We build humanoid robots for university labs and sell them, with spares, from a catalogue. We need a rotary joint actuator for the limbs: motor, reduction gear and drive in one body, with an open passage along the axis.

1. Volume is 1,500 a year. This is a premium product: small size and accuracy come before price.
2. It gives 12 N m continuously at 130 rpm (our case is 4 kg held level at 0.3 m), 36 N m in short bursts, and up to 160 rpm.
3. It is at most 85 mm across and 58 mm long, and weighs at most 800 g without cables.
4. The output bears each of these, one at a time: 2,430 N sideways at its face, 5,500 N pushed along the axis into the actuator, and 38.3 N m of tilt.
5. The limb's mounting ring is 67 mm inside and holds the rear of the body by twelve M2.5 screws on a 73 mm circle. A 12 mm gap, midway between two screws, lets the harness in.
6. The next link is a flat plate with six M4 screws and three 3 mm dowels, all on a 33 mm circle.
7. A wire bundle 5 mm across passes through the axis.
8. The supply is 48 V DC within 10%, at 5.5 A continuous. Commands come over CAN at 1 Mbit/s, on the same plug. The robot's stop button cuts the supply.
9. The output angle is known at power-up without a homing move, in steps of 0.001 degrees or finer. Play at the output is at most 12 arcmin.
10. Protection is IP54. It works indoors at up to 40 °C, bolted to an aluminium limb that takes its heat.
11. It needn't hold its position with the power off.
12. A lab technician can reach the gears to clean and regrease them with hand tools, without breaking a glued or pressed joint.

## Design

**From 12 N m to a motor**

At the rated point the output gives 12 N m × 13.6 rad/s = 163 W. A frameless motor of 0.7 N m at 2,600 rpm gives 191 W, and a ratio of 20:1 brings it to 130 rpm. Without losses the output would see 14 N m, so the gears and seals may lose 14%. At peak, 2.1 N m × 20 = 42 N m stands against the 36 needed. Direct drive would need 17 times this motor's rated torque, which an 85 mm body can't hold.

The limb's screws limit the stator. Their M2.5 threads, on a 73 mm circle, reach in to a radius of 35.25 mm. A 68 mm stator passes a 69 mm bore and leaves 0.75 mm of wall beside them. A 70 mm stator would leave under 0.25 mm.

**Twenty to one around a wire bundle**

One planetary stage of 20:1 needs a ring 19 times its sun. Even an 80 mm ring gives a sun of 4.2 mm, with no room for a 5 mm bundle. Strain wave gears normally start at about 30:1, which needs a faster motor and a thin flexing cup.

I take two spur planetary stages of module 0.5. The first has 24, 24 and 72 teeth and gives 4:1; the second has 24, 36 and 96 and gives 5:1. Both suns have an 8 mm bore.

Length decides where they go. With the whole first stage in front of the winding, the actuator grows by 7.3 mm to 59.8 mm, over the limit. So the first stage reaches into the hollow rotor, and the length is 52.5 mm.

**Teeth and pins at 36 N m**

Each second planet pin carries 36 / (3 × 0.015) = 800 N. Each first pin carries 2.1 × 4 / (3 × 0.012) = 233 N. Both sets of planets run on needle rollers, on pins held at both ends.

Suns and planets are 16MnCr5, hobbed and case-hardened. I estimate 390 MPa at the second stage's roots at peak. The rings are thin: the second has 1.9 mm behind its tooth roots. They would distort if quenched after cutting, so they are broached from heat-treated 42CrMo4 and left as they are. Their flanks see an estimated 630 MPa at peak and 360 MPa at rated torque, against about 700 MPa for long life.

The second ring takes four fifths of the output torque, 28.8 N m. Four 3 mm dowels at a radius of 29.3 mm carry it into the housing, at 246 N each.

**One bearing for every output load**

Two ball bearings 7 mm wide would take 14 mm where one crossed roller bearing takes 5 mm, and bring the length to 61.5 mm. I use a 50 × 61 × 5 crossed roller bearing with a static rating of 3,490 N. The sideways load acts 5.5 mm in front of its middle, so it counts as 2,430 + 2 × 2,430 × 5.5 / 55 = 2,916 N. The axial load counts as 0.44 × 5,500 = 2,420 N, and the tilt as 2 × 38,300 / 55 = 1,393 N.

Screwed plates of 7075 clamp both rings. The axial push reaches the inner ring through twelve M2 screws, at 458 N or about 220 MPa each, before preload and the bending of the inner clamp. The output carrier's seat is 0.02 mm under the bearing's bore, because aluminium grows more than the ring when hot.

**A rotor on a short base**

Two 6704 bearings sit in one holder that fits over the first ring gear, so the rotor is centred directly on that gear. A 15 N wave washer takes out their play. Their middles are only 5.1 mm apart, and the middle of the magnets lies 2.8 mm in front of the front one. That is the price of putting gears inside the rotor; how far the magnets' pull tilts it in its 0.45 mm air gap must be worked out before release.

**Bringing the output's angle to the rear**

A motor encoder alone can't tell which of 20 rotor turns it is in. An output encoder at the front would need wires past the gears. Instead a centre tube, screwed to the output, carries a magnet ring back to the drive board. The rotor's ring lies around it, and two chips on the board read them across 0.4 mm. Both rings have fine nonius tracks, whose fields fade within a pole's width, so the chips don't disturb each other. The output chip gives 19 bits: 360 / 524,288 = 0.0007 degrees. The tube's 6 mm bore is also the wire passage.

**Drive, heat and one plug**

A round board in the rear cover carries three half bridges of 100 V MOSFETs and both encoder chips. The CAN interface, controller, gate drivers and converters aren't in the model yet. The MOSFETs face the cover and give it their heat through a soft pad; I estimate 1.5 W each at peak, 14 K above the cover. The motor's keyed plug enters sockets on the board as the cover closes, so no loose leads need folding in.

The supply socket opens through the cover's cone in a port 10 mm wide. Its blades are rated 20 A against a 16.5 A peak. Supply and bus loop on to the next joint inside the harness's plug.

**Making 1,500 a year**

A cast shell would still need every seat turned, so housing, cover and bearing support are turned from 6061, milled and anodised. The bores that centre the first ring gear, the bearing holder and the bearing support are finished to H6, with a mean play of about 0.02 mm. The output carrier and its plate are reamed together and stay a pair, because their three pins and three dowels are all press fits.

Bought are the motor, rolling and needle bearings, pins, seals, encoder rings, electronic parts and screws.

**Closing it, and opening it again**

From the rear, the first ring gear and bearing holder are screwed to the housing's web, the stator is bonded in and the rotor is guided in. From the front come the front rotor bearing and its clip, grease, the second ring gear, the first stage, and the output group with its bearing. The sun's bearing and the centre tube follow. Last, the encoder holder is clamped on the tube and the cover with its board goes on.

For service, the limb, the next link and the cover come off and one small screw frees the encoder holder. After the twelve front screws, the output draws both planet stages out forwards.

**Check against the brief**

1. Volume and price: the processes suit 1,500 a year; not costed.
2. Torque and speed: not shown yet. There are 14 and 42 N m before losses, which have to be worked out and stay under 14%, and 3,200 rpm at the motor for 160 rpm. Continuous heat, and 160 rpm at the lowest supply voltage, are to be tested.
3. Size: met, 77 mm across (limit 85) and 52.5 mm long (58). Mass: met, the pieces add up to about 700 g (800).
4. Output loads: the bearing meets each alone, with a factor of only 1.2 sideways. That load also puts 117 N m on the limb joint, or 4 × 117 / (12 × 0.073) = 534 N on the worst screw; this joint and the inner clamp are to be worked out with preload, then tested.
5. Limb: met. The cone is 66 mm across where it enters the 67 mm ring, and the port lies midway between two of the twelve M2.5 threads.
6. Next link: met, with six M4 threads and three 3 mm dowel holes on 33 mm. The output face stands 0.5 mm in front of the clamp plates.
7. Passage: met, 6 mm for a 5 mm bundle.
8. Supply and CAN: provided for at the plug; the board's circuits are still to be laid out. At 10% under 48 V, 5.5 A brings 237.6 W, which leaves about 74 W for all losses at the rated point; to be tested.
9. Angle: met, 0.0007 degrees a step (limit 0.001). Play: the meshes give 7.9 arcmin and needle play brings it to an estimated 9.6 of the 12 allowed. Play at the ring dowels adds 1.9 if the ring's screws slip, so their grip must be worked out; to be tested.
10. IP54 and 40 °C: to be tested. O-rings, lip seals and a silicone bead at the port close the body.
11. Power off: there is no brake, as allowed. A safe end to the travel is missed: the model has no mechanical stop. The drive holds the limits, but only until the stop button cuts its supply, and a falling link can then swing on and crush a hand. Before release, the limb and the next link must get fixed stops that keep a hand's room between them, and the blow must be worked out for the stops, the output bearing and the gears, which have to halt the rotor.
12. Service: met, by screws alone; their medium-strength thread locker gives way to hand tools. The output's zero must then be set again.

The weak spots are my own trades. The second ring mesh has only 0.048 mm of radial room, which pilots and bearing seats nearly use up, so gears are sorted into sets. The ring flanks have little in hand at peak torque, and uneven sharing among the planets must still be worked in. A carrier plate can't be replaced without its carrier, so the spare must be the pair.

design.py (build123d, millimetres) builds the pieces and their assembly, and ends with product, the parts list, where each made piece names the folder of its shop programs. Its other words: bodies: what moves as one, the first standing still; joins: how the copies of a body hold; joints: a tree, each at 0 in the pose drawn; couples: gears, screws, belts and cables; cables: drawn only; order: each copy with the way it comes from, and how far; show: about six seconds of the product at work; stands: false if it is held, hung or bolted down; mounted: what a wall, door or bench holds; part_of: the larger machine; in_place: wound, tied or threaded where it sits; yearly: how many are made in a year; spec: the ratings, loads, sizes and flows of such a product; drives: what moves each axis; tools: tool points with their payload; tolerances: datums, sizes and fits that matter, by piece. Part 1 of 2:

FILE: design.py
"""Hollow-shaft planetary joint actuator for humanoid limbs: 48 V, 20:1, 12 N m rated, 36 N m peak.

Coaxial pieces are drawn about z, which counts from the flat of the rear cover toward the output.
Angles count from the port. Sections are lists of (radius, z) or (radius, z, chamfer).
"""

import math

from build123d import *


# Fits and edges
PILOT_PLAY = 0.04  # off the diameter of a spigot
GEAR_PLAY = 0.02  # the same, where it centres a gear or a bearing
PRESS = 0.02  # on the diameter
BEARING_PRESS = 0.01  # k6 or N6, at a ring that turns
HOT_PLAY = 0.02  # off an aluminium seat, which grows into its bearing when hot
BOND = 0.04  # glue line, on the diameter
PILOT_BORE, PILOT_SPIGOT = "H6", [0, 0.019]  # bands that keep GEAR_PLAY as the mean play
JOURNAL_BAND, HUB_BORE_BAND = [-0.008, 0.005], [-0.01, 0.001]  # 20 k6 and 15 N6, from the sizes as drawn
PIN_POSITION = 0.012  # of the first planets' pins, in carrier and pin ring
CLAMP_GAP = 0.2  # under a plate that clamps a bearing ring
SMALL_EDGE, EDGE = 0.15, 0.2
LEAD_IN = 0.3
PITCH = {1.6: 0.35, 2: 0.4, 2.5: 0.45, 3: 0.5, 4: 0.7}  # ISO metric coarse
CLEARANCE = {1.6: 1.8, 2: 2.2, 2.5: 2.9, 3: 3.4}
FACE_SCREW_HEAD = 4.5  # ISO 10642 M2
SINK = {2: 3.8, 3: 6.7}  # countersinks: M2 for small heads, M3 for ISO 10642

# Shell
OD = 77
LENGTH = 52.5
PASSAGE_D = 6
FLAT_D = 57
RIM_Z = 4.5
HOUSING_Z = 6
WAIST_D = 74
WAIST_Z, WAIST_BLEND = (16, 36.5), 3
SUPPORT_Z = (46, 50)
CENTRE_HOLE_D, CENTRE_CHAMFER = 6.4, 0.6
PORT_WIDTH, PORT_TOP_Z, PORT_CORNER = 10, 1, 1.5
PORT_ANGLE = 45
FLUTES, FLUTE_DEPTH, FLUTE_D, FLUTE_Z = 4, 0.6, 5, (17.8, 34.7)
NOTCH_WIDTH, NOTCH_PCD, NOTCH_FILLET = 6, 73, 1

# Hole circles: diameter, count, first angle
MOUNT_HOLES = (73, 12, 15)  # M2.5, for the limb
RIM_SCREWS = (72.5, 6, 30)  # M2
FACE_SCREWS = (45, 3, 60)  # M2
FRONT_SCREWS = (72, 12, 0)  # M2.5
RING1_SCREWS = (47.2, 6, 30)  # M2
RING2_EARS = (58.6, 8, 0)  # for screws and dowels in turn
RING2_SCREWS, RING2_DOWELS = ((RING2_EARS[0], RING2_EARS[1] // 2, k * 360 // RING2_EARS[1]) for k in (0, 1))
OUTER_CLAMP_SCREWS = (65.2, 12, 15)  # M2
INNER_CLAMP_SCREWS = (45.6, 12, 0)  # M2
POST_SCREWS = (31, 3, 52)  # M3
POST_DOWELS = (33, 3, 72, 2)  # the last is 2 degrees out of step, so that the carrier plate fits only as it was reamed
CAP_SCREWS = (21, 3, 60)  # M2
OUTPUT_HOLES = (33, 6, 30)  # M4, for the next link
OUTPUT_DOWELS = (33, 3, 60)  # 3 H7

# Blind tapped holes: thread, depth of thread, depth drilled
MOUNT_TAP = (2.5, 5.5, 6.5)
RIM_TAP = (2, 4.5, 5.5)
FRONT_TAP = (2.5, 5.8, 6.6)
OUTER_CLAMP_TAP = (2, 3.6, 4.3)
INNER_CLAMP_TAP = (2, 3.9, 4.6)
POST_TAP = (3, 6.5, 7.5)
CAP_TAP = (2, 4, 5)
POST1_TAP = (2, 4.6, 5.4)
OUTPUT_TAP = (4, 6.5, 7.7)
DOWEL_D, DOWEL_DEPTH = 3, 4.5

# Rear cover, inside
COVER_WALL = 1.2
COVER_BORE_D, COVER_STEP_Z = 61.2, 3.5
COVER_POCKET_D = 56.4
COVER_HUB_D, COVER_HUB_Z = 14, 3.5
COVER_SPIGOT_ID, COVER_END_Z = 65, 9.3
PORT_INNER_R, PORT_FLOOR_R, PORT_SLOT_WIDTH = 25.5, 29.6, 9.8
BEAD_SPAN, BEAD_DEPTH = 24, 1  # sealant round the socket
BOSS_D, BOSS_CLEAR_D = 5, 11.8  # under the board's spacers
LAND_D = (38.6, 51.4)  # the band in which transistors and pad lie
LAND_ANGLE, LAND_SPAN = 120, 134  # heat sink land, with two of the three bosses
CORD, GROOVE_WIDTH, GROOVE_DEPTH = 1, 1.3, 0.8  # O-rings
REAR_GROOVE_Z, FRONT_GROOVE_Z = 7, 44

# Drive board
BOARD_D, BOARD_T, BOARD_HOLE_D = 60.4, 1.6, 16.4
BOARD_Z = RIM_Z
BOARD_FACE_Z = BOARD_Z + BOARD_T  # the spacers hold this face; the pad takes up the laminate's tolerance
SPACER_D, SPACER_FLANGE = 3.6, (5.2, 0.5)
SOLDER_PLAY = 0.1  # in a plated hole
FET_SIZE, FET_STEP = (6, 5, 0.75), 17.5  # cooled through its metal top: 1.5 W at 21 A, 14 K above the cover
FET_ANGLES = [LAND_ANGLE + (k - 2.5) * FET_STEP for k in range(6)]
PAD_T, PAD_SQUEEZE, PAD_SPAN = 1, 0.25, 103
LAND_Z = BOARD_Z - FET_SIZE[2] - PAD_T + PAD_SQUEEZE
SOCKET_WIDTH, SOCKET_HIGH, SOCKET_R, SOCKET_KEY = 9.4, 3.2, (22, 29.5), 1.2
SHELL_R, SHELL_GAP = 25.5, 0.5  # where the socket's steel shell begins, ahead of its insulator; from the shell to live copper
BLADES_Y, SIGNAL_Y = (2.6, -0.6), -3.2  # 48 V and its return; CAN
# the socket's legs through the board: x, y, diameter; two for power and two for CAN, under the insulator; two that hold its shell down
SOCKET_LEGS = [*((23.6, y, 1.6) for y in BLADES_Y), *((x, SIGNAL_Y, 0.6) for x in (22.8, 24.3)), *((27.8, y, 1) for y in (3.9, -3.9))]

# The motor's plug and its sockets on the board
LEAD_R, PHASE_PIN_D, THERMISTOR_PIN_D = 27.8, 1.5, 0.8
PHASE_ANGLES = [LAND_ANGLE + k * 2 * FET_STEP for k in (-1, 0, 1)]
THERMISTOR_ANGLES = (174, 180)
MOTOR_PINS = [*((a, PHASE_PIN_D) for a in PHASE_ANGLES), *((a, THERMISTOR_PIN_D) for a in THERMISTOR_ANGLES)]
KEY_ANGLE, KEY_D, KEY_HOLE_D, KEY_TIP_Z = 187, 2, 2.4, 2.6  # the key enters the board ahead of the pins
PLUG_D, PLUG_ANGLES, PLUG_Z, PIN_TIP_Z = (52.4, 59), (80, 192), 9.8, 3.9
TAG_R, TAG_T = 30.8, 0.5
SLEEVE_WALL, SLEEVE_END_Z, SLEEVE_FLANGE_T = 0.4, 3, 0.5
LEAD_RELIEF_D, LEAD_RELIEF_Z = 4, 2.3
RELIEF_ANGLES = (*PHASE_ANGLES, *THERMISTOR_ANGLES, KEY_ANGLE)

# Encoders
# Each ring has a master track of 32 pole pairs and a nonius track of 31. Their fields fade within a pole's width,
# so that each chip gets under 0.1% of its signal from the other ring.
MOTOR_RING, OUTPUT_RING = (30, 44), (15, 29)  # bore, outside
MOTOR_TRACKS, OUTPUT_TRACKS = (32.7, 40.7), (18.9, 26.1)  # iC-MU200 and iC-MU
MOTOR_SENSOR, OUTPUT_SENSOR = (7, 7, 0.9), (5, 5, 0.9)
SENSOR_PLACES = {"motor": (sum(MOTOR_TRACKS) / 4, 206), "output": (sum(OUTPUT_TRACKS) / 4, 30)}  # radius, angle
SENSOR_GAP, ENCODER_T = 0.4, 1.3
ENCODER_Z = tuple(round(BOARD_FACE_Z + OUTPUT_SENSOR[2] + SENSOR_GAP + t, 1) for t in (0, ENCODER_T))
HOLDER_D, HOLDER_Z = 16.2, (4, 11, 15.8)  # rear face, end of the flange, shoulder on the tube
PINCH_D, PINCH_END_Z, PINCH_SLIT = 14.4, 7.2, 1  # the holder's clamping collar
CROSS_SLIT, CROSS_SLIT_X = 0.6, -4  # it runs past the bore, so that both jaws spring
PINCH_SEAT, PINCH_SCREW_X = (3, -2.9), 5  # the corner of the notch for the screw's head; the screw's axis

# Motor
STATOR_D, STATOR_BORE, STACK_Z = 68, 52, (15.3, 25.3)
END_TURN, STATOR_RIM, SLOTS = 3.2, 2, 24
CROWN_Z = (STACK_Z[0] - END_TURN, STACK_Z[1] + END_TURN)
STATOR_PEG, PEG_D, PEG_HOLE_D, PEG_DEPTH = (59.4, 1, 112.5), 3, 3.1, 2  # clocks the stator in the housing's web
AIR_GAP, ROTOR_BORE, POLES, MAGNET_T = 0.45, 43, 22, 2

# Housing, inside
REAR_BORE_D, REAR_BORE_Z, FRONT_BORE_D = 69, 14.5, 68
STATOR_SEAT_D, SHOULDER_D = STATOR_D + 0.06, 66
WEB_Z = (29.5, 32.5)
RING1_SEAT_D, RING2_SEAT_D, RING2_SEAT_Z = 41, 64, 34.5

# Bearings and seals: bore, outside, width
ROTOR_BEARING = (20, 27, 4)  # 6704
SUN_BEARING = TUBE_BEARING = (10, 15, 4)  # 6700
ROLLER_BEARING, ROLLER_PITCH, ROLLER_D = (50, 61, 5), 55, 2
NEEDLE_CAGE, CAGE_NEEDLES, NEEDLE_PLAY = (4, 7, 7), 7, 0.01  # K4x7x7
NEEDLE_CUP, NEEDLE_CUP_WALL, NEEDLE_D, NEEDLE_COUNT = (6, 10, 8), 0.5, 1.5, 12  # HK0608, on pins picked for 0.005 of play
OUTPUT_SEAL, TUBE_SEAL, SEAL_GRIP = (53, 58, 2.5), (7, 11, 2), 0.2  # the grip of lip and rim, on the diameter
WAVE_WASHER, WAVE_STRIP = (23.6, 26.6, 0.5), 0.3
ROTOR_CLIP, CLIP_GROOVE = (19.3, 22.3, 0.5), 0.6
REAR_BEARING_Z, FRONT_BEARING_Z, TUBE_BEARING_Z = 10.4, 15.5, 12
SUN_BEARING_Z, ROLLER_BEARING_Z = 44.2, 44.5
BEARING_SHOULDER_D, OUTER_RING_LAND_D = 22.2, 13.6  # for the inner ring of a 6704, for the outer ring of a 6700

# Bearing holder
BEARING_BOSS_D, BEARING_BOSS_Z = 30.4, 10.6
CUP_D, CUP_FLOOR_Z, CUP_FLANGE_T = 42, (19.4, 20.6), 1.7

# Gears: (1 + 72 / 24) x (1 + 96 / 24) = 20
MODULE, PRESSURE_ANGLE = 0.5, 20
ROOT_FILLET = 0.4 * MODULE
RING_ADDENDUM = 0.8 * MODULE  # its tips clear the planets' root fillets
# Off each tooth of suns and planets, and of the rings: 0.02 of backlash at a sun, and 0.035 (0.048 of radial room) at a ring.
# With the needles' play that is 9.6 arcmin at the output; the gears are sorted into sets.
THINNING, RING_THINNING = 0.01, 0.025
SUN_TEETH, PLANET1_TEETH, PLANET2_TEETH, PLANETS = 24, 24, 36, 3
RING1_TEETH, RING2_TEETH = SUN_TEETH + 2 * PLANET1_TEETH, SUN_TEETH + 2 * PLANET2_TEETH
STAGE1, STAGE2 = 1 + RING1_TEETH / SUN_TEETH, 1 + RING2_TEETH / SUN_TEETH
PINS1 = (MODULE * (SUN_TEETH + PLANET1_TEETH), PLANETS, 0)
PINS2 = (MODULE * (SUN_TEETH + PLANET2_TEETH), PLANETS, 0)
PIN1, PIN2, RING_DOWEL, POST_DOWEL = (4, 10), (6, 16), (3, 8), (2.5, 10)  # ISO 8734
PIN1_SEAT_D, PIN2_SEAT_D, RING_DOWEL_SEAT_D, POST_DOWEL_SEAT_D = (d - PRESS for d, _ in (PIN1, PIN2, RING_DOWEL, POST_DOWEL))
RACEWAY_D, CUP_SEAT_D = NEEDLE_CAGE[1] + NEEDLE_PLAY, NEEDLE_CUP[1] - BEARING_PRESS
WASHER_T, END_PLAY = 0.2, 0.2
PLANET1_WIDTH, PLANET2_WIDTH = NEEDLE_CAGE[2] - END_PLAY, NEEDLE_CUP[2]
SUN_BORE, SHANK_D, SPLINE_BORE, SPLINE_D = 8, 10, 11.4, 12.3
SUN1_Z = (16.6, 20.8, 28.9)  # spline's end, teeth from, to
SUN2_END_Z = 49.9
SNAP_WIRE, SNAP_GROOVE_R = 0.8, 0.5  # DIN 7993 A10
SNAP_Z = SUN_BEARING_Z + SUN_BEARING[2] + SNAP_WIRE / 2

# Ring gears
RING1_D, RING1_RELIEF_D, RING1_END_Z = 40.4, 37.8, 31.2
RING1_TEETH_Z = (22.2, 29.4)
RING1_FLANGE_D, RING1_FLANGE_T = 51.6, 1.5
RING2_D, RING2_RELIEF_D, RING2_TEETH_Z = 53, 50, (35, 43.1)
EAR_TIP_D, EAR_Z, EAR_WIDTH, EAR_FILLET = RING2_SEAT_D - GEAR_PLAY, 35.5, 5.5, 3.2
EAR_DOWEL_D = RING_DOWEL[0] + 0.02

# Rotor hub
HUB_D, HUB_LIP_D, HUB_LIP_Z = 44.2, 45.6, 7.9
HUB_WEB_Z, HUB_RIM_END_Z = (9.1, 10.1), 18.8
HUB_RIM_ID, HUB_HOLLOW_D, SPLINE_START_Z = 41.2, 17, 16.4

# Carriers
CARRIER1_D, CARRIER1_Z = 32, (29.4, 31.9)
POSTS1, POST1_D, COLLAR_D = (PINS1[0], PLANETS, 60), 5, (18.4, 29.6)  # the posts are milled out of a collar
POST1_END_Z = CARRIER1_Z[0] - NEEDLE_CAGE[2]
PIN1_DEPTH, PIN1_STOP_D = 2, 3.4
GREASE_WAYS, GREASE_WAY_D = (PINS1[0], 2 * PLANETS, 30), 4.5
PIN_RING_ID, PIN_RING_T, PIN_RING_HOLE_D = 16, 1.2, PIN1[0] + 0.01
PIN_RING_Z = POST1_END_Z - PIN_RING_T
PIN1_Z = CARRIER1_Z[0] + PIN1_DEPTH - PIN1[1]
PLANET1_Z = POST1_END_Z + END_PLAY / 2
CARRIER2_Z = 43.5  # floor of the planets' pockets
POST_END_Z = CARRIER2_Z - PLANET2_WIDTH - 2 * WASHER_T - END_PLAY
CAGE_D, CAGE_ID, POCKET_D = 40, 22, 20
PLATE_ID, PLATE_T = 15, 2.5
PIN2_Z = POST_END_Z - PLATE_T
PLANET2_Z = POST_END_Z + WASHER_T + END_PLAY / 2
PIN_HOLE_DEPTH, POST_DOWEL_DEPTH = 5.5, 8.5
SUN_PASS_D = 13.6

# Output end
FLANGE_D = 40  # the next link sits on its face, located by the dowels
CLAMP_END_Z, OUTER_CLAMP_D = 52, 70.4
SUPPORT_START_Z, SUPPORT_ID = 43.3, 57
CAP_D, CAP_Z = 26, (50.5, 52.3)  # the flange of the centre tube
CAP_GROOVE = 1.4  # a chamfer, which with flange and spacer makes a three-cornered groove for an O-ring
TUBE_D, TUBE_START_Z = 7.5, 1.7


# Features that several pieces share


def corners(section):
    """The corners of a closed section, with its chamfers cut."""
    points = []
    for before, here, after in zip([section[-1], *section], section, [*section[1:], section[0]]):
        if len(here) == 2:
            points.append(here)
            continue
        for other in (before, after):
            share = here[2] / math.dist(here[:2], other[:2])
            points.append(tuple(a + share * (b - a) for a, b in zip(here[:2], other)))
    return points


def turned(section):
    with BuildPart() as body:
        with BuildSketch(Plane.XZ):
            Polygon(*corners(section), align=None)
        revolve(axis=Axis.Z)
    return body.part


def ring_section(bore, outside, start, end, chamfer=None):
    cut = (chamfer,) if chamfer else ()
    return [(bore / 2, start, *cut), (outside / 2, start, *cut), (outside / 2, end, *cut), (bore / 2, end, *cut)]


def angles(circle):
    """Even steps round a hole circle; a fourth number sets the last hole so far out of step."""
    _, count, first, skew = (*circle, 0)[:4]
    return [first + k * 360 / count + skew * (k == count - 1) for k in range(count)]


def polar(radius, angle, z=0):
    return (radius * math.cos(math.radians(angle)), radius * math.sin(math.radians(angle)), z)


def places(circle, z, rear=False):
    """The places round a hole circle on the face at z; on a rear face they look toward -z."""
    return [Rot(0, 0, a) * Pos(circle[0] / 2, 0, z) * Rot(180 if rear else 0, 0, 0) for a in angles(circle)]


def bore_tool(*steps):
    """What a hole takes away under its face: (diameter, depth) from the mouth down."""
    return turned([(0, 0), *((d / 2, -depth) for d, depth in steps), (0, -steps[-1][1])])


def plain_hole(d, depth):
    return bore_tool((d, 0), (d, depth))


def seat_hole(d, depth):
    return bore_tool((d + 2 * EDGE, 0), (d, EDGE), (d, depth))


def tapped_hole(thread, depth, drilled):
    core = thread - PITCH[thread]
    return bore_tool((thread, 0), (thread, depth), (core, depth), (core, drilled))


def sunk_hole(thread, depth, sink=None):
    sink, d = sink or SINK[thread], CLEARANCE[thread]
    return bore_tool((sink, 0), (d, (sink - d) / 2), (d, depth))


def pin(d, length, tip):
    return turned([(0, 0), (d / 2, 0), (d / 2, length, tip), (0, length)])


def o_ring_groove(bore, z):
    return turned(ring_section(bore - 2 * GROOVE_DEPTH, bore, z, z + GROOVE_WIDTH))


def notch_side():
    """One side of a notch on +x, from its floor out: the wall, the rounded mouth and the lead past the rim."""
    half = NOTCH_WIDTH / 2
    mouth = OD / 2 - NOTCH_FILLET - LEAD_IN / 2
    return [(NOTCH_PCD / 2, half), (mouth, half), (mouth + NOTCH_FILLET, half + NOTCH_FILLET), (OD / 2 + 1, half + NOTCH_FILLET)]


def notch(z, high):
    """An open pocket round the head of a front screw."""
    root, mouth, rim, beyond = notch_side()
    with BuildPart() as pocket:
        with BuildSketch(Plane.XY.offset(z)):
            with BuildLine():
                RadiusArc(((NOTCH_PCD - NOTCH_WIDTH) / 2, 0), root, NOTCH_WIDTH / 2)
                Line(root, mouth)
                RadiusArc(mouth, rim, -NOTCH_FILLET)
                Polyline(rim, beyond, (beyond[0], 0))
                mirror(about=Plane.XZ)
            make_face()
        extrude(amount=high)
    return pocket.part


def tip_d(teeth):
    return MODULE * (teeth + 2)


def root_d(teeth):
    return MODULE * (teeth - 2.5)


def flank(teeth, root, tip, thinning, count=3):
    """An involute flank from the root fillet to the tip: (radius, degrees from the middle of the tooth)."""
    pitch, slope = MODULE * teeth / 2, math.radians(PRESSURE_ANGLE)
    base = pitch * math.cos(slope)
    foot = max(base, root / 2 + ROOT_FILLET)
    involute = lambda a: math.tan(a) - a
    half = (math.pi * MODULE / 2 - thinning) / (2 * pitch) + involute(slope)
    radii = [foot + (tip / 2 - foot) * k / (count - 1) for k in range(count)]
    return [(r, math.degrees(half - involute(math.acos(base / r)))) for r in radii]


def toothed(teeth, root, tip, thinning, start, end):
    """A prism of involute teeth, with one tooth on +x."""
    side, step = flank(teeth, root, tip, thinning), 360 / teeth
    with BuildPart() as prism:
        with BuildSketch(Plane.XY.offset(start)):
            with BuildLine():
                for middle in (k * step for k in range(teeth)):
                    up, down = ([polar(r, middle + way * a) for r, a in side] for way in (-1, 1))
                    ThreePointArc(*up)
                    ThreePointArc(*down)
                    ThreePointArc(up[-1], polar(tip / 2, middle), down[-1])
                    ThreePointArc(down[0], polar(root / 2, middle + step / 2), polar(side[0][0], middle + step - side[0][1]))
            make_face()
        extrude(amount=end - start)
    return prism.part


def outer_teeth(teeth, start, end):
    """What the hob leaves between two planes."""
    return toothed(teeth, root_d(teeth), tip_d(teeth) + 2 * EDGE, THINNING, start, end)


def ring_form(teeth):
    """The broach for a ring gear: teeth, root, tip and thinning."""
    return teeth, MODULE * (teeth - 3), MODULE * (teeth + 2.5), -RING_THINNING


def ring_gaps(teeth, start, end):
    """What the broach takes out of a ring gear, which keeps a tooth on +x."""
    return Rot(0, 0, 180 / teeth) * toothed(*ring_form(teeth), start, end)


# Shell

COVER_SECTION = [
    (CENTRE_HOLE_D / 2, 0, CENTRE_CHAMFER), (FLAT_D / 2, 0), (FLAT_D / 2 + RIM_Z, RIM_Z),
    (OD / 2, RIM_Z, LEAD_IN), (OD / 2, HOUSING_Z, EDGE),
    ((REAR_BORE_D - PILOT_PLAY) / 2, HOUSING_Z), ((REAR_BORE_D - PILOT_PLAY) / 2, COVER_END_Z, LEAD_IN),
    (COVER_SPIGOT_ID / 2, COVER_END_Z, EDGE), (COVER_SPIGOT_ID / 2, HOUSING_Z),
    (COVER_BORE_D / 2, HOUSING_Z, LEAD_IN), (COVER_BORE_D / 2, BOARD_Z),
    (COVER_HUB_D / 2 + 1, BOARD_Z), (COVER_HUB_D / 2 + 1, COVER_HUB_Z),
    (TUBE_SEAL[1] / 2, COVER_HUB_Z, LEAD_IN), (TUBE_SEAL[1] / 2, COVER_WALL), (CENTRE_HOLE_D / 2, COVER_WALL),
]  # fmt: skip


def sector(inside, outside, start, end, middle, span):
    """Part of a ring, about the angle in its middle."""
    with BuildPart() as band:
        with BuildSketch(Plane.XZ.rotated((0, 0, middle - span / 2))):
            Polygon(*ring_section(inside, outside, start, end), align=None)
        revolve(axis=Axis.Z, revolution_arc=span)
    return band.part


def port_mouth():
    with BuildSketch() as mouth:
        with Locations((PORT_FLOOR_R, 0)):
            RectangleRounded(PORT_WIDTH, PORT_WIDTH, PORT_CORNER, align=(Align.MIN, Align.CENTER))
    return mouth.sketch


def port_slot(x):
    with BuildSketch(Plane.YZ.offset(x)) as slot:
        with Locations((0, (PORT_TOP_Z + RIM_Z) / 2)):
            RectangleRounded(PORT_SLOT_WIDTH, RIM_Z - PORT_TOP_Z, PORT_CORNER)
    return slot.sketch


def make_rear_cover():
    with BuildPart() as cover:
        add(turned(COVER_SECTION))
        add(o_ring_groove(REAR_BORE_D, REAR_GROOVE_Z), mode=Mode.SUBTRACT)
        # room for the parts on the board
        add(turned(ring_section(COVER_HUB_D, COVER_POCKET_D, COVER_WALL, BOARD_Z)), mode=Mode.SUBTRACT)
        add(turned(ring_section(COVER_POCKET_D, COVER_BORE_D, COVER_STEP_Z, BOARD_Z)), mode=Mode.SUBTRACT)
        # the heat sink land and a boss opposite it carry the board's spacers
        add(sector(LAND_D[0], COVER_POCKET_D, COVER_WALL, LAND_Z, LAND_ANGLE, LAND_SPAN))
        for d, end, mode in ((BOSS_CLEAR_D, BOARD_Z, Mode.SUBTRACT), (BOSS_D, LAND_Z, Mode.ADD)):
            with BuildSketch(Plane.XY.offset(COVER_WALL)):
                with Locations(polar(FACE_SCREWS[0] / 2, LAND_ANGLE + 180)):
                    Circle(d / 2)
            extrude(amount=end - COVER_WALL, mode=mode)
        # room under the sockets of the motor's plug
        with Locations([polar(LEAD_R, a, BOARD_Z) for a in RELIEF_ANGLES]):
            add(plain_hole(LEAD_RELIEF_D, BOARD_Z - LEAD_RELIEF_Z), mode=Mode.SUBTRACT)
        # port through the cone, its floor level with the rim
        extrude(port_mouth(), amount=RIM_Z, mode=Mode.SUBTRACT)
        extrude(port_slot(PORT_INNER_R), amount=PORT_FLOOR_R + PORT_CORNER - PORT_INNER_R, mode=Mode.SUBTRACT)
        with Locations(places(MOUNT_HOLES, RIM_Z, rear=True)):
            add(plain_hole(CLEARANCE[2.5], HOUSING_Z - RIM_Z), mode=Mode.SUBTRACT)
        with Locations(places(RIM_SCREWS, RIM_Z, rear=True)):
            add(sunk_hole(2, HOUSING_Z - RIM_Z), mode=Mode.SUBTRACT)
        with Locations(places(FACE_SCREWS, 0, rear=True)):
            add(sunk_hole(2, LAND_Z, FACE_SCREW_HEAD), mode=Mode.SUBTRACT)
    return cover.part


WAIST_STEP = (OD - WAIST_D) / 2
HOUSING_SECTION = [
    (REAR_BORE_D / 2, HOUSING_Z, LEAD_IN), (OD / 2, HOUSING_Z, LEAD_IN),
    (OD / 2, WAIST_Z[0] - WAIST_STEP), (WAIST_D / 2, WAIST_Z[0]), (WAIST_D / 2, WAIST_Z[1]), (OD / 2, WAIST_Z[1] + WAIST_STEP),
    (OD / 2, SUPPORT_Z[0], LEAD_IN), (FRONT_BORE_D / 2, SUPPORT_Z[0], LEAD_IN), (FRONT_BORE_D / 2, RING2_SEAT_Z),
    (RING2_SEAT_D / 2, RING2_SEAT_Z, LEAD_IN), (RING2_SEAT_D / 2, WEB_Z[1]),
    (RING1_SEAT_D / 2, WEB_Z[1], EDGE), (RING1_SEAT_D / 2, WEB_Z[0], LEAD_IN),
    (SHOULDER_D / 2, WEB_Z[0]), (SHOULDER_D / 2, STACK_Z[1], EDGE), (STATOR_SEAT_D / 2, STACK_Z[1]),
    (STATOR_SEAT_D / 2, REAR_BORE_Z + 2 * LEAD_IN), (REAR_BORE_D / 2, REAR_BORE_Z),
]  # fmt: skip
FLUTE_CENTRE_R = (WAIST_D + FLUTE_D) / 2 - FLUTE_DEPTH


def flute():
    with BuildPart() as track:
        with Locations((0, 0, sum(FLUTE_Z) / 2)):
            Cylinder(FLUTE_D / 2, FLUTE_Z[1] - FLUTE_Z[0])
        with Locations([(0, 0, z) for z in FLUTE_Z]):
            Sphere(FLUTE_D / 2)
    return track.part


def make_housing():
    with BuildPart() as housing:
        add(turned(HOUSING_SECTION))
        fillet(housing.edges().filter_by(GeomType.CIRCLE).filter_by(lambda e: math.isclose(e.radius, WAIST_D / 2)), WAIST_BLEND)
        with PolarLocations(FLUTE_CENTRE_R, FLUTES):
            add(flute(), mode=Mode.SUBTRACT)
        with Locations(places(MOUNT_HOLES, HOUSING_Z, rear=True)):
            add(tapped_hole(*MOUNT_TAP), mode=Mode.SUBTRACT)
        with Locations(places(RIM_SCREWS, HOUSING_Z, rear=True)):
            add(tapped_hole(*RIM_TAP), mode=Mode.SUBTRACT)
        with Locations(places(FRONT_SCREWS, SUPPORT_Z[0])):
            add(tapped_hole(*FRONT_TAP), mode=Mode.SUBTRACT)
        # the web carries both ring gears
        with Locations(places(RING1_SCREWS, WEB_Z[0], rear=True)):
            add(plain_hole(2, WEB_Z[1] - WEB_Z[0]), mode=Mode.SUBTRACT)
        with Locations(places(RING2_SCREWS, WEB_Z[1])):
            add(plain_hole(2.5, WEB_Z[1] - WEB_Z[0]), mode=Mode.SUBTRACT)
        with Locations(places(RING2_DOWELS, WEB_Z[1])):
            add(seat_hole(RING_DOWEL_SEAT_D, WEB_Z[1] - WEB_Z[0]), mode=Mode.SUBTRACT)
        with Locations(places(STATOR_PEG, WEB_Z[0], rear=True)):
            add(seat_hole(PEG_HOLE_D, PEG_DEPTH), mode=Mode.SUBTRACT)
    return housing.part


NOTCH_Z = SUPPORT_Z[0] + 1
SUPPORT_SECTION = [
    (SUPPORT_ID / 2, SUPPORT_START_Z, EDGE), ((FRONT_BORE_D - GEAR_PLAY) / 2, SUPPORT_START_Z, LEAD_IN),
    ((FRONT_BORE_D - GEAR_PLAY) / 2, SUPPORT_Z[0]), (OD / 2, SUPPORT_Z[0], EDGE), (OD / 2, SUPPORT_Z[1], LEAD_IN),
    (ROLLER_BEARING[1] / 2, SUPPORT_Z[1], LEAD_IN), (ROLLER_BEARING[1] / 2, ROLLER_BEARING_Z), (SUPPORT_ID / 2, ROLLER_BEARING_Z, EDGE),
]  # fmt: skip


def make_bearing_support():
    with BuildPart() as support:
        add(turned(SUPPORT_SECTION))
        add(o_ring_groove(FRONT_BORE_D, FRONT_GROOVE_Z), mode=Mode.SUBTRACT)
        with PolarLocations(0, *FRONT_SCREWS[1:]):
            add(notch(NOTCH_Z, SUPPORT_Z[1] - NOTCH_Z), mode=Mode.SUBTRACT)
        with Locations(places(FRONT_SCREWS, NOTCH_Z)):
            add(plain_hole(CLEARANCE[2.5], NOTCH_Z - SUPPORT_Z[0]), mode=Mode.SUBTRACT)
        with Locations(places(OUTER_CLAMP_SCREWS, SUPPORT_Z[1])):
            add(tapped_hole(*OUTER_CLAMP_TAP), mode=Mode.SUBTRACT)
    return support.part


# Output end

CLAMP_Z = ROLLER_BEARING_Z + ROLLER_BEARING[2]
OUTER_CLAMP_SECTION = [
    (OUTPUT_SEAL[1] / 2, CLAMP_Z, EDGE), ((ROLLER_BEARING[1] - PILOT_PLAY) / 2, CLAMP_Z, EDGE),
    ((ROLLER_BEARING[1] - PILOT_PLAY) / 2, SUPPORT_Z[1] + CLAMP_GAP), (OUTER_CLAMP_D / 2, SUPPORT_Z[1] + CLAMP_GAP, EDGE),
    (OUTER_CLAMP_D / 2, CLAMP_END_Z, LEAD_IN), (OUTPUT_SEAL[1] / 2, CLAMP_END_Z, LEAD_IN),
]  # fmt: skip


def make_outer_clamp():
    with BuildPart() as clamp:
        add(turned(OUTER_CLAMP_SECTION))
        with PolarLocations(NOTCH_PCD / 2, *FRONT_SCREWS[1:]):
            Hole(NOTCH_WIDTH / 2)
        with Locations(places(OUTER_CLAMP_SCREWS, CLAMP_END_Z)):
            add(sunk_hole(2, CLAMP_END_Z - CLAMP_Z), mode=Mode.SUBTRACT)
    return clamp.part


INNER_CLAMP_SECTION = ring_section(FLANGE_D + PILOT_PLAY, OUTPUT_SEAL[0], CLAMP_Z, CLAMP_END_Z, LEAD_IN)


def make_inner_clamp():
    with BuildPart() as clamp:
        add(turned(INNER_CLAMP_SECTION))
        with Locations(places(INNER_CLAMP_SCREWS, CLAMP_END_Z)):
            add(sunk_hole(2, CLAMP_END_Z - CLAMP_Z), mode=Mode.SUBTRACT)
    return clamp.part


CARRIER_SEAT_D, SEAT_END_Z = ROLLER_BEARING[0] - HOT_PLAY, CLAMP_Z - CLAMP_GAP
CARRIER2_SECTION = [
    (CAGE_ID / 2, POST_END_Z, EDGE), (CAGE_D / 2, POST_END_Z, EDGE), (CAGE_D / 2, CARRIER2_Z),
    (OUTPUT_SEAL[0] / 2, CARRIER2_Z, EDGE), (OUTPUT_SEAL[0] / 2, ROLLER_BEARING_Z, EDGE),
    (CARRIER_SEAT_D / 2, ROLLER_BEARING_Z), (CARRIER_SEAT_D / 2, SEAT_END_Z, LEAD_IN),
    (FLANGE_D / 2, SEAT_END_Z), (FLANGE_D / 2, LENGTH, LEAD_IN),
    (CAP_D / 2, LENGTH, LEAD_IN), (CAP_D / 2, CAP_Z[0]),
    (SUN_BEARING[1] / 2, CAP_Z[0], CAP_GROOVE), (SUN_BEARING[1] / 2, SUN_BEARING_Z),
    (SUN_PASS_D / 2, SUN_BEARING_Z), (SUN_PASS_D / 2, CARRIER2_Z), (CAGE_ID / 2, CARRIER2_Z),
]  # fmt: skip


def make_output_carrier():
    with BuildPart() as carrier:
        add(turned(CARRIER2_SECTION))
        with Locations(places(PINS2, POST_END_Z, rear=True)):
            add(plain_hole(POCKET_D, CARRIER2_Z - POST_END_Z), mode=Mode.SUBTRACT)
        with Locations(places(PINS2, CARRIER2_Z, rear=True)):
            add(seat_hole(PIN2_SEAT_D, PIN_HOLE_DEPTH), mode=Mode.SUBTRACT)
        with Locations(places(POST_SCREWS, POST_END_Z, rear=True)):
            add(tapped_hole(*POST_TAP), mode=Mode.SUBTRACT)
        with Locations(places(POST_DOWELS, POST_END_Z, rear=True)):
            add(seat_hole(POST_DOWEL_SEAT_D, POST_DOWEL_DEPTH), mode=Mode.SUBTRACT)
        with Locations(places(INNER_CLAMP_SCREWS, SEAT_END_Z)):
            add(tapped_hole(*INNER_CLAMP_TAP), mode=Mode.SUBTRACT)
        with Locations(places(CAP_SCREWS, CAP_Z[0])):
            add(tapped_hole(*CAP_TAP), mode=Mode.SUBTRACT)
        with Locations(places(OUTPUT_HOLES, LENGTH)):
            add(tapped_hole(*OUTPUT_TAP), mode=Mode.SUBTRACT)
        with Locations(places(OUTPUT_DOWELS, LENGTH)):
            add(seat_hole(DOWEL_D, DOWEL_DEPTH), mode=Mode.SUBTRACT)
    return carrier.part


PLATE_SECTION = ring_section(PLATE_ID, CAGE_D, PIN2_Z, POST_END_Z, EDGE)


def make_carrier_plate():  # screwed to its carrier while the holes for pins and dowels are drilled and reamed through both; the two stay a pair
    with BuildPart() as plate:
        add(turned(PLATE_SECTION))
        with Locations(places(PINS2, POST_END_Z)):
            add(seat_hole(PIN2_SEAT_D, PLATE_T), mode=Mode.SUBTRACT)
        with Locations(places(POST_DOWELS, POST_END_Z)):
            add(seat_hole(POST_DOWEL_SEAT_D, PLATE_T), mode=Mode.SUBTRACT)
        with Locations(places(POST_SCREWS, PIN2_Z, rear=True)):
            add(sunk_hole(3, PLATE_T), mode=Mode.SUBTRACT)
    return plate.part


SUN_SPACER_SECTION = ring_section(OUTER_RING_LAND_D - 2 * EDGE, SUN_BEARING[1] - PILOT_PLAY, SUN_BEARING_Z + SUN_BEARING[2], CAP_Z[0] - PILOT_PLAY)


def make_sun_spacer():  # keeps the outer ring of the sun's bearing in, under the tube's flange
    with BuildPart() as spacer:
        add(turned(SUN_SPACER_SECTION))
    return spacer.part


TUBE_END_D = TUBE_SEAL[0] - 0.01  # g6, bare under the encoder holder
SEAL_LAND_D = TUBE_SEAL[0] - 0.04  # before hard anodising; the holder slides over the coat
TUBE_SEAT_D = TUBE_END_D + GEAR_PLAY
TUBE_SECTION = [
    (PASSAGE_D / 2, TUBE_START_Z, SMALL_EDGE), (SEAL_LAND_D / 2, TUBE_START_Z, EDGE), (SEAL_LAND_D / 2, COVER_HUB_Z), (TUBE_END_D / 2, HOLDER_Z[0]),
    (TUBE_END_D / 2, HOLDER_Z[2]), (TUBE_D / 2, HOLDER_Z[2]), (TUBE_D / 2, CAP_Z[0] - LEAD_IN), (TUBE_D / 2 + LEAD_IN, CAP_Z[0]),
    ((CAP_D - GEAR_PLAY) / 2, CAP_Z[0], LEAD_IN), ((CAP_D - GEAR_PLAY) / 2, CAP_Z[1], EDGE), (PASSAGE_D / 2, CAP_Z[1], LEAD_IN),
]  # fmt: skip


def make_centre_tube():  # its flange is screwed to the output and caps the sun's bearing
    with BuildPart() as tube:
        add(turned(TUBE_SECTION))
        with Locations(places(CAP_SCREWS, CAP_Z[1])):
            add(sunk_hole(2, CAP_Z[1] - CAP_Z[0]), mode=Mode.SUBTRACT)
    return tube.part


HOLDER_JOURNAL_D = TUBE_BEARING[0] - 0.01  # g6: it slides in the bearing
RING_SEAT_Z, PINCH_SCREW_Z = PINCH_END_Z + CROSS_SLIT, (HOLDER_Z[0] + PINCH_END_Z) / 2
HOLDER_SECTION = [
    (TUBE_SEAT_D / 2, HOLDER_Z[0], EDGE), (PINCH_D / 2, HOLDER_Z[0], EDGE), (PINCH_D / 2, RING_SEAT_Z),
    ((OUTPUT_RING[0] - BOND) / 2, RING_SEAT_Z + LEAD_IN), ((OUTPUT_RING[0] - BOND) / 2, ENCODER_Z[1]),
    (HOLDER_D / 2, ENCODER_Z[1]), (HOLDER_D / 2, HOLDER_Z[1], EDGE), (HOLDER_JOURNAL_D / 2, HOLDER_Z[1]),
    (HOLDER_JOURNAL_D / 2, HOLDER_Z[2], LEAD_IN), (TUBE_SEAT_D / 2, HOLDER_Z[2]),
]  # fmt: skip
PINCH_SCREW = Pos(PINCH_SCREW_X, PINCH_SEAT[1], PINCH_SCREW_Z) * Rot(90, 0, 0)


def make_encoder_holder():
    """Stops on the tube's shoulder, which sets the sensor's gap. One screw draws its slit collar shut on the tube."""
    with BuildPart() as holder:
        add(turned(HOLDER_SECTION))
        with BuildSketch(Plane.XY.offset(HOLDER_Z[0])):
            Rectangle(PINCH_D, PINCH_SLIT, align=(Align.MIN, Align.CENTER))
            with Locations(PINCH_SEAT):
                RectangleRounded(PINCH_D, PINCH_D, PINCH_SLIT / 2, align=(Align.MIN, Align.MAX))
        extrude(amount=PINCH_END_Z - HOLDER_Z[0], mode=Mode.SUBTRACT)
        with Locations((CROSS_SLIT_X, 0, PINCH_END_Z)):
            Box(PINCH_D, 2 * PINCH_D, CROSS_SLIT, align=(Align.MIN, Align.CENTER, Align.MIN), mode=Mode.SUBTRACT)
        with Locations(PINCH_SCREW):
            add(plain_hole(CLEARANCE[1.6], -PINCH_SEAT[1]), mode=Mode.SUBTRACT)
            add(plain_hole(1.6, PINCH_D), mode=Mode.SUBTRACT)
    return holder.part


# Motor

REAR_BEARING_END_Z, CLIP_Z = (z + ROTOR_BEARING[2] for z in (REAR_BEARING_Z, FRONT_BEARING_Z))
LIP_Z = REAR_BEARING_END_Z + WAVE_WASHER[2]
RING1_FLANGE_Z = WEB_Z[0] - RING1_FLANGE_T
CUP_FLANGE_Z = RING1_FLANGE_Z - CUP_FLANGE_T
CUP_SECTION = [
    (WAVE_WASHER[0] / 2, LIP_Z), (ROTOR_BEARING[1] / 2, LIP_Z),
    (ROTOR_BEARING[1] / 2, BEARING_BOSS_Z, LEAD_IN), (BEARING_BOSS_D / 2, BEARING_BOSS_Z, EDGE), (BEARING_BOSS_D / 2, CUP_FLOOR_Z[0]),
    (CUP_D / 2, CUP_FLOOR_Z[0], LEAD_IN), (CUP_D / 2, CUP_FLANGE_Z),
    (RING1_FLANGE_D / 2, CUP_FLANGE_Z, EDGE), (RING1_FLANGE_D / 2, RING1_FLANGE_Z, EDGE),
    (RING1_D / 2, RING1_FLANGE_Z, LEAD_IN), (RING1_D / 2, CUP_FLOOR_Z[1]),
    (ROTOR_BEARING[1] / 2, CUP_FLOOR_Z[1], LEAD_IN), (ROTOR_BEARING[1] / 2, FRONT_BEARING_Z), (WAVE_WASHER[0] / 2, FRONT_BEARING_Z),
]  # fmt: skip


def make_bearing_holder():
    """A cup over the first ring gear, with both rotor bearings in one bore; the wave washer loads them back to back."""
    with BuildPart() as holder:
        add(turned(CUP_SECTION))
        with Locations(places(RING1_SCREWS, CUP_FLANGE_Z, rear=True)):
            add(sunk_hole(2, CUP_FLANGE_T), mode=Mode.SUBTRACT)
    return holder.part


SPLINE_FORM = (SUN_TEETH, root_d(SUN_TEETH), SPLINE_D - PRESS, THINNING)  # the broach for both suns' splines
HUB_SEAT_D, JOURNAL_D, HUB_BORE_D = ROTOR_BORE - BOND, ROTOR_BEARING[0] + BEARING_PRESS, TUBE_BEARING[1] - BEARING_PRESS
TUBE_BEARING_END_Z = TUBE_BEARING_Z + TUBE_BEARING[2]
HUB_SECTION = [
    ((MOTOR_RING[1] + BOND) / 2, HUB_LIP_Z, EDGE), (HUB_LIP_D / 2, HUB_LIP_Z, EDGE), (HUB_LIP_D / 2, HUB_WEB_Z[0] + LEAD_IN, EDGE),
    (HUB_D / 2, HUB_WEB_Z[0] + LEAD_IN), (HUB_D / 2, STACK_Z[0]),
    (HUB_SEAT_D / 2, STACK_Z[0]), (HUB_SEAT_D / 2, HUB_RIM_END_Z, LEAD_IN),
    (ROTOR_BEARING[0] / 2 + LEAD_IN, HUB_RIM_END_Z), (ROTOR_BEARING[0] / 2 + LEAD_IN, SUN1_Z[1], 2 * LEAD_IN),
    (SPLINE_BORE / 2, SUN1_Z[1], EDGE), (SPLINE_BORE / 2, SPLINE_START_Z),
    (OUTER_RING_LAND_D / 2, SPLINE_START_Z), (OUTER_RING_LAND_D / 2, TUBE_BEARING_END_Z), (HUB_BORE_D / 2, TUBE_BEARING_END_Z),
    (HUB_BORE_D / 2, TUBE_BEARING_Z - LEAD_IN, LEAD_IN), (HUB_HOLLOW_D / 2, TUBE_BEARING_Z - LEAD_IN),
    (HUB_HOLLOW_D / 2, HUB_WEB_Z[0], EDGE), (MOTOR_RING[0] / 2, HUB_WEB_Z[0]), (MOTOR_RING[0] / 2, ENCODER_Z[1]),
    ((MOTOR_RING[1] + BOND) / 2, ENCODER_Z[1]),
]  # fmt: skip


def make_rotor_hub():  # its steel web screens the encoders from the motor
    with BuildPart() as hub:
        add(turned(HUB_SECTION))
        # the recess for the bearing holder
        add(turned(ring_section(JOURNAL_D, HUB_RIM_ID, REAR_BEARING_Z, SUN1_Z[1])), mode=Mode.SUBTRACT)
        add(turned(ring_section(BEARING_SHOULDER_D, HUB_RIM_ID, HUB_WEB_Z[1], REAR_BEARING_Z)), mode=Mode.SUBTRACT)
        add(turned(ring_section(ROTOR_CLIP[0], BEARING_SHOULDER_D, CLIP_Z, CLIP_Z + CLIP_GROOVE)), mode=Mode.SUBTRACT)
        add(toothed(*SPLINE_FORM, SPLINE_START_Z, SUN1_Z[1]), mode=Mode.SUBTRACT)  # open at both ends
    return hub.part


ROTOR_SPACER_SECTION = ring_section(JOURNAL_D + PILOT_PLAY, BEARING_SHOULDER_D, REAR_BEARING_END_Z, FRONT_BEARING_Z)


def make_rotor_spacer():  # between the inner rings
    with BuildPart() as spacer:
        add(turned(ROTOR_SPACER_SECTION))
    return spacer.part


def make_stator_stack():
    with BuildPart() as stack:
        add(turned(ring_section(STATOR_BORE, STATOR_D, *STACK_Z)))
        with BuildSketch(Plane.XY.offset(STACK_Z[0])):
            with PolarLocations(STATOR_BORE / 2, SLOTS):
                Rectangle(2.4, 1.2)  # slot mouths
        extrude(amount=STACK_Z[1] - STACK_Z[0], mode=Mode.SUBTRACT)
    return stack.part


def make_stator_windings():
    inner, outer = STATOR_BORE / 2 + 1.3, STATOR_D / 2 - STATOR_RIM
    with BuildPart() as windings:
        for face, crown in zip(STACK_Z, CROWN_Z):
            add(turned([(inner, face), (outer, face), (outer, crown, 0.6), (inner, crown, 0.6)]))
            with Locations((0, 0, crown)):
                with PolarLocations((inner + outer) / 2, SLOTS):
                    Box(outer - inner + 2, 0.8, 1.5 * END_TURN, mode=Mode.SUBTRACT)  # between the coils
        with Locations(places(STATOR_PEG, CROWN_Z[1])):  # moulded on the potting
            add(pin(PEG_D, WEB_Z[0] + PEG_DEPTH - LEAD_IN - CROWN_Z[1], LEAD_IN))
    return windings.part


def make_motor_plug():
    """Sits on the winding, whose ends are soldered to its tags. Its pins float by 0.3 and enter the board's sockets as the cover goes on."""
    first, last = PLUG_ANGLES
    with BuildPart() as plug:
        add(sector(*PLUG_D, PLUG_Z, CROWN_Z[0], (first + last) / 2, last - first))
        for angle, d in MOTOR_PINS:
            with Locations(places((2 * LEAD_R, 1, angle), PLUG_Z, rear=True)):
                add(pin(d, PLUG_Z - PIN_TIP_Z, d / 3))
            with Locations(places((2 * LEAD_R, 1, angle), PLUG_Z)):
                Box(TAG_R + d / 2 - LEAD_R, d, TAG_T, align=(Align.MIN, Align.CENTER, Align.MIN))
        with Locations(places((2 * LEAD_R, 1, KEY_ANGLE), PLUG_Z, rear=True)):
            add(pin(KEY_D, PLUG_Z - KEY_TIP_Z, KEY_D / 3))
    return plug.part


def make_rotor_magnets():
    outside = STATOR_BORE - 2 * AIR_GAP
    with BuildPart() as rotor:
        add(turned(ring_section(ROTOR_BORE, outside, *STACK_Z, LEAD_IN)))
        with BuildSketch(Plane.XY.offset(STACK_Z[0])):
            with PolarLocations(outside / 2, POLES):
                Rectangle(2 * MAGNET_T, 0.6)  # between the magnets
        extrude(amount=STACK_Z[1] - STACK_Z[0], mode=Mode.SUBTRACT)
    return rotor.part


# Gears
# The thin rings are cut from heat-treated steel and not quenched again, so they stay round. Their hollow flanks see 630 MPa at peak torque
# and 360 at rated, of about 700 that this steel bears for life. The shop can't nitride them
# Suns and planets are case-hardened as hobbed; the shop can't grind their flanks

RING1_BORE, RING2_BORE = (MODULE * teeth - 2 * RING_ADDENDUM for teeth in (RING1_TEETH, RING2_TEETH))
RING1_PILOT_D, RING1_SPIGOT_D = RING1_D - GEAR_PLAY, RING1_SEAT_D - GEAR_PLAY
RING1_SECTION = [
    (RING1_BORE / 2, RING1_TEETH_Z[0], LEAD_IN), (RING1_PILOT_D / 2, RING1_TEETH_Z[0], LEAD_IN), (RING1_PILOT_D / 2, RING1_FLANGE_Z),
    (RING1_FLANGE_D / 2, RING1_FLANGE_Z, EDGE), (RING1_FLANGE_D / 2, WEB_Z[0]),
    (RING1_SPIGOT_D / 2, WEB_Z[0]), (RING1_SPIGOT_D / 2, RING1_END_Z, LEAD_IN),
    (RING1_RELIEF_D / 2, RING1_END_Z, EDGE), (RING1_RELIEF_D / 2, RING1_TEETH_Z[1]), (RING1_BORE / 2, RING1_TEETH_Z[1], LEAD_IN),
]  # fmt: skip


def make_first_ring_gear():  # open at both ends, for the broach
    with BuildPart() as ring:
        add(turned(RING1_SECTION))
        add(ring_gaps(RING1_TEETH, *RING1_TEETH_Z), mode=Mode.SUBTRACT)
        with Locations(places(RING1_SCREWS, RING1_FLANGE_Z, rear=True)):
            add(plain_hole(CLEARANCE[2], RING1_FLANGE_T), mode=Mode.SUBTRACT)
    return ring.part


RING2_SECTION = [
    (RING2_RELIEF_D / 2, WEB_Z[1], EDGE), (EAR_TIP_D / 2, WEB_Z[1], LEAD_IN), (EAR_TIP_D / 2, EAR_Z, EDGE),
    (RING2_D / 2, EAR_Z), (RING2_D / 2, RING2_TEETH_Z[1], LEAD_IN),
    (RING2_BORE / 2, RING2_TEETH_Z[1], LEAD_IN), (RING2_BORE / 2, RING2_TEETH_Z[0]), (RING2_RELIEF_D / 2, RING2_TEETH_Z[0]),
]  # fmt: skip
EAR_ROOT_D = RING2_D + 1

def ear_outline():
    """The ears, drawn on past the turned rim."""
    with BuildSketch() as outline:
        Circle(EAR_ROOT_D / 2)
        with PolarLocations(EAR_ROOT_D / 2, *RING2_EARS[1:]):
            Rectangle(EAR_TIP_D - RING2_D, EAR_WIDTH)
        fillet(outline.vertices().filter_by(lambda v: math.hypot(v.X, v.Y) < EAR_TIP_D / 2 - 1), EAR_FILLET)
    return outline.sketch


def make_second_ring_gear():  # the tips of its ears centre it in the housing
    with BuildPart() as ring:
        add(turned(RING2_SECTION))
        extrude(ear_outline(), amount=LENGTH, mode=Mode.INTERSECT)
        add(ring_gaps(RING2_TEETH, *RING2_TEETH_Z), mode=Mode.SUBTRACT)
        with PolarLocations(RING2_SCREWS[0] / 2, *RING2_SCREWS[1:]):
            Hole(CLEARANCE[2.5] / 2)
        with Locations(places(RING2_DOWELS, WEB_Z[1], rear=True)):  # the dowels take its torque
            add(seat_hole(EAR_DOWEL_D, EAR_Z - WEB_Z[1]), mode=Mode.SUBTRACT)
    return ring.part


SUN_TIP_R = tip_d(SUN_TEETH) / 2
SUN1_SECTION = [
    (SUN_BORE / 2, SUN1_Z[0]), (SPLINE_D / 2, SUN1_Z[0], LEAD_IN), (SPLINE_D / 2, SUN1_Z[1]),
    (SUN_TIP_R, SUN1_Z[1]), (SUN_TIP_R, SUN1_Z[2], LEAD_IN), (SUN_BORE / 2, SUN1_Z[2], EDGE),
]  # fmt: skip


def make_first_sun():  # its shortened teeth are the spline for the rotor hub
    with BuildPart() as sun:
        add(turned(SUN1_SECTION))
        add(outer_teeth(SUN_TEETH, 0, LENGTH), mode=Mode.INTERSECT)
    return sun.part


SUN2_SECTION = [
    (SUN_BORE / 2, CARRIER1_Z[0]), (SPLINE_D / 2, CARRIER1_Z[0], LEAD_IN), (SPLINE_D / 2, CARRIER1_Z[1]),
    (SUN_TIP_R, CARRIER1_Z[1]), (SUN_TIP_R, SUN_BEARING_Z, LEAD_IN),
    (SHANK_D / 2, SUN_BEARING_Z), (SHANK_D / 2, SUN2_END_Z, LEAD_IN), (SUN_BORE / 2, SUN2_END_Z, EDGE),
]  # fmt: skip
SNAP_GROOVE_CENTRE_R = (SHANK_D - SNAP_WIRE) / 2 + SNAP_GROOVE_R


def make_second_sun():  # its shortened teeth are the spline for the first carrier
    with BuildPart() as sun:
        add(turned(SUN2_SECTION))
        add(outer_teeth(SUN_TEETH, 0, LENGTH), mode=Mode.INTERSECT)
        with Locations((0, 0, SNAP_Z)):
            Torus(SNAP_GROOVE_CENTRE_R, SNAP_GROOVE_R, mode=Mode.SUBTRACT)
    return sun.part


PLANET1_SECTION = ring_section(RACEWAY_D, tip_d(PLANET1_TEETH), 0, PLANET1_WIDTH, LEAD_IN)
PLANET2_SECTION = ring_section(CUP_SEAT_D, tip_d(PLANET2_TEETH), 0, PLANET2_WIDTH, LEAD_IN)


def make_first_planet():
    with BuildPart() as planet:
        add(turned(PLANET1_SECTION))
        add(outer_teeth(PLANET1_TEETH, 0, PLANET1_WIDTH), mode=Mode.INTERSECT)
    return planet.part


def make_second_planet():
    with BuildPart() as planet:
        add(turned(PLANET2_SECTION))
        add(outer_teeth(PLANET2_TEETH, 0, PLANET2_WIDTH), mode=Mode.INTERSECT)
    return planet.part


CARRIER1_SECTION = [
    (SPLINE_BORE / 2, CARRIER1_Z[0], EDGE), (COLLAR_D[0] / 2, CARRIER1_Z[0]), (COLLAR_D[0] / 2, POST1_END_Z),
    (COLLAR_D[1] / 2, POST1_END_Z), (COLLAR_D[1] / 2, CARRIER1_Z[0]),
    (CARRIER1_D / 2, CARRIER1_Z[0], EDGE), (CARRIER1_D / 2, CARRIER1_Z[1], EDGE), (SPLINE_BORE / 2, CARRIER1_Z[1], EDGE),
]  # fmt: skip


def make_first_carrier():  # its posts set the planets' end play
    with BuildPart() as carrier:
        add(turned(CARRIER1_SECTION))
        split(bisect_by=Plane.XY.offset(CARRIER1_Z[0]))
        with BuildSketch(Plane.XY.offset(POST1_END_Z)):
            with PolarLocations(POSTS1[0] / 2, *POSTS1[1:]):
                Circle(POST1_D / 2)
        extrude(amount=CARRIER1_Z[0] - POST1_END_Z)
        add(toothed(*SPLINE_FORM, *CARRIER1_Z), mode=Mode.SUBTRACT)
        with Locations(places(PINS1, CARRIER1_Z[0], rear=True)):
            add(seat_hole(PIN1_SEAT_D, PIN1_DEPTH), mode=Mode.SUBTRACT)
            Hole(PIN1_STOP_D / 2)
        with Locations(places(POSTS1, POST1_END_Z, rear=True)):
            add(tapped_hole(*POST1_TAP), mode=Mode.SUBTRACT)
        with PolarLocations(GREASE_WAYS[0] / 2, *GREASE_WAYS[1:]):
            Hole(GREASE_WAY_D / 2)
    return carrier.part


def make_pin_ring():  # the first carrier's rear half, screwed to its posts
    with BuildPart() as ring:
        with BuildSketch():
            Circle(CARRIER1_D / 2)
            Circle(PIN_RING_ID / 2, mode=Mode.SUBTRACT)
        extrude(amount=PIN_RING_T)
        with Locations(places(PINS1, PIN_RING_T)):
            add(seat_hole(PIN_RING_HOLE_D, PIN_RING_T), mode=Mode.SUBTRACT)
        with Locations(places(POSTS1, 0, rear=True)):
            add(sunk_hole(2, PIN_RING_T), mode=Mode.SUBTRACT)
    return ring.part


def make_gear_grease():  # the bead laid under the second ring gear; the rest is brushed on teeth and needles
    with BuildPart() as bead:
        add(turned(ring_section(RING1_SEAT_D + 2, RING2_RELIEF_D, WEB_Z[1], RING2_TEETH_Z[0], LEAD_IN)))
    return bead.part


# Electronics


def sleeve_d(pin_d):
    return pin_d + 2 * SLEEVE_WALL


def make_drive_board():
    with BuildPart() as board:
        with BuildSketch():
            Circle(BOARD_D / 2)
            Circle(BOARD_HOLE_D / 2, mode=Mode.SUBTRACT)
            with PolarLocations(FACE_SCREWS[0] / 2, *FACE_SCREWS[1:]):
                Circle((SPACER_D + SOLDER_PLAY) / 2, mode=Mode.SUBTRACT)
            for angle, d in MOTOR_PINS:
                with Locations(polar(LEAD_R, angle)):
                    Circle((sleeve_d(d) + SOLDER_PLAY) / 2, mode=Mode.SUBTRACT)
            with Locations(polar(LEAD_R, KEY_ANGLE)):
                Circle(KEY_HOLE_D / 2, mode=Mode.SUBTRACT)
            for x, y, d in SOCKET_LEGS:
                with Locations((x, y)):
                    Circle((d + SOLDER_PLAY) / 2, mode=Mode.SUBTRACT)
        extrude(amount=BOARD_T)
    return board.part


def make_board_spacer():  # soldered by its flange; it stands on the cover
    flange, top = SPACER_FLANGE[0] / 2, BOARD_FACE_Z + SPACER_FLANGE[1]
    with BuildPart() as spacer:
        add(turned([(0, LAND_Z), (SPACER_D / 2, LAND_Z, EDGE), (SPACER_D / 2, BOARD_FACE_Z), (flange, BOARD_FACE_Z), (flange, top), (0, top)]))
        Hole(2 / 2)  # M2
    return spacer.part


def make_pin_socket(pin_d):
    """A sleeve through the board, with a funnel in its flange."""
    bore, sleeve, top = (pin_d + PRESS) / 2, sleeve_d(pin_d) / 2, BOARD_FACE_Z + SLEEVE_FLANGE_T
    with BuildPart() as socket:
        add(turned([(bore, SLEEVE_END_Z), (sleeve, SLEEVE_END_Z, EDGE), (sleeve, BOARD_FACE_Z), (sleeve + EDGE, BOARD_FACE_Z), (sleeve + EDGE, top), (bore, top, SLEEVE_WALL)]))
    return socket.part


def make_thermal_pad():
    with BuildPart() as pad:
        add(sector(*LAND_D, 0, PAD_T, LAND_ANGLE, PAD_SPAN))
    return pad.part


def make_chip(long, wide, high):
    with BuildPart() as chip:
        with BuildSketch():
            Rectangle(long, wide)
        extrude(amount=high)
    return chip.part


def socket_outline(inset=0):
    """Its rounded top is the key."""
    with BuildSketch() as outline:
        with Locations((0, SOCKET_HIGH / 2)):
            Rectangle(SOCKET_WIDTH - 2 * inset, SOCKET_HIGH - 2 * inset)
        fillet(outline.vertices().group_by(Axis.Y)[-1], SOCKET_KEY - inset)
    return outline.sketch
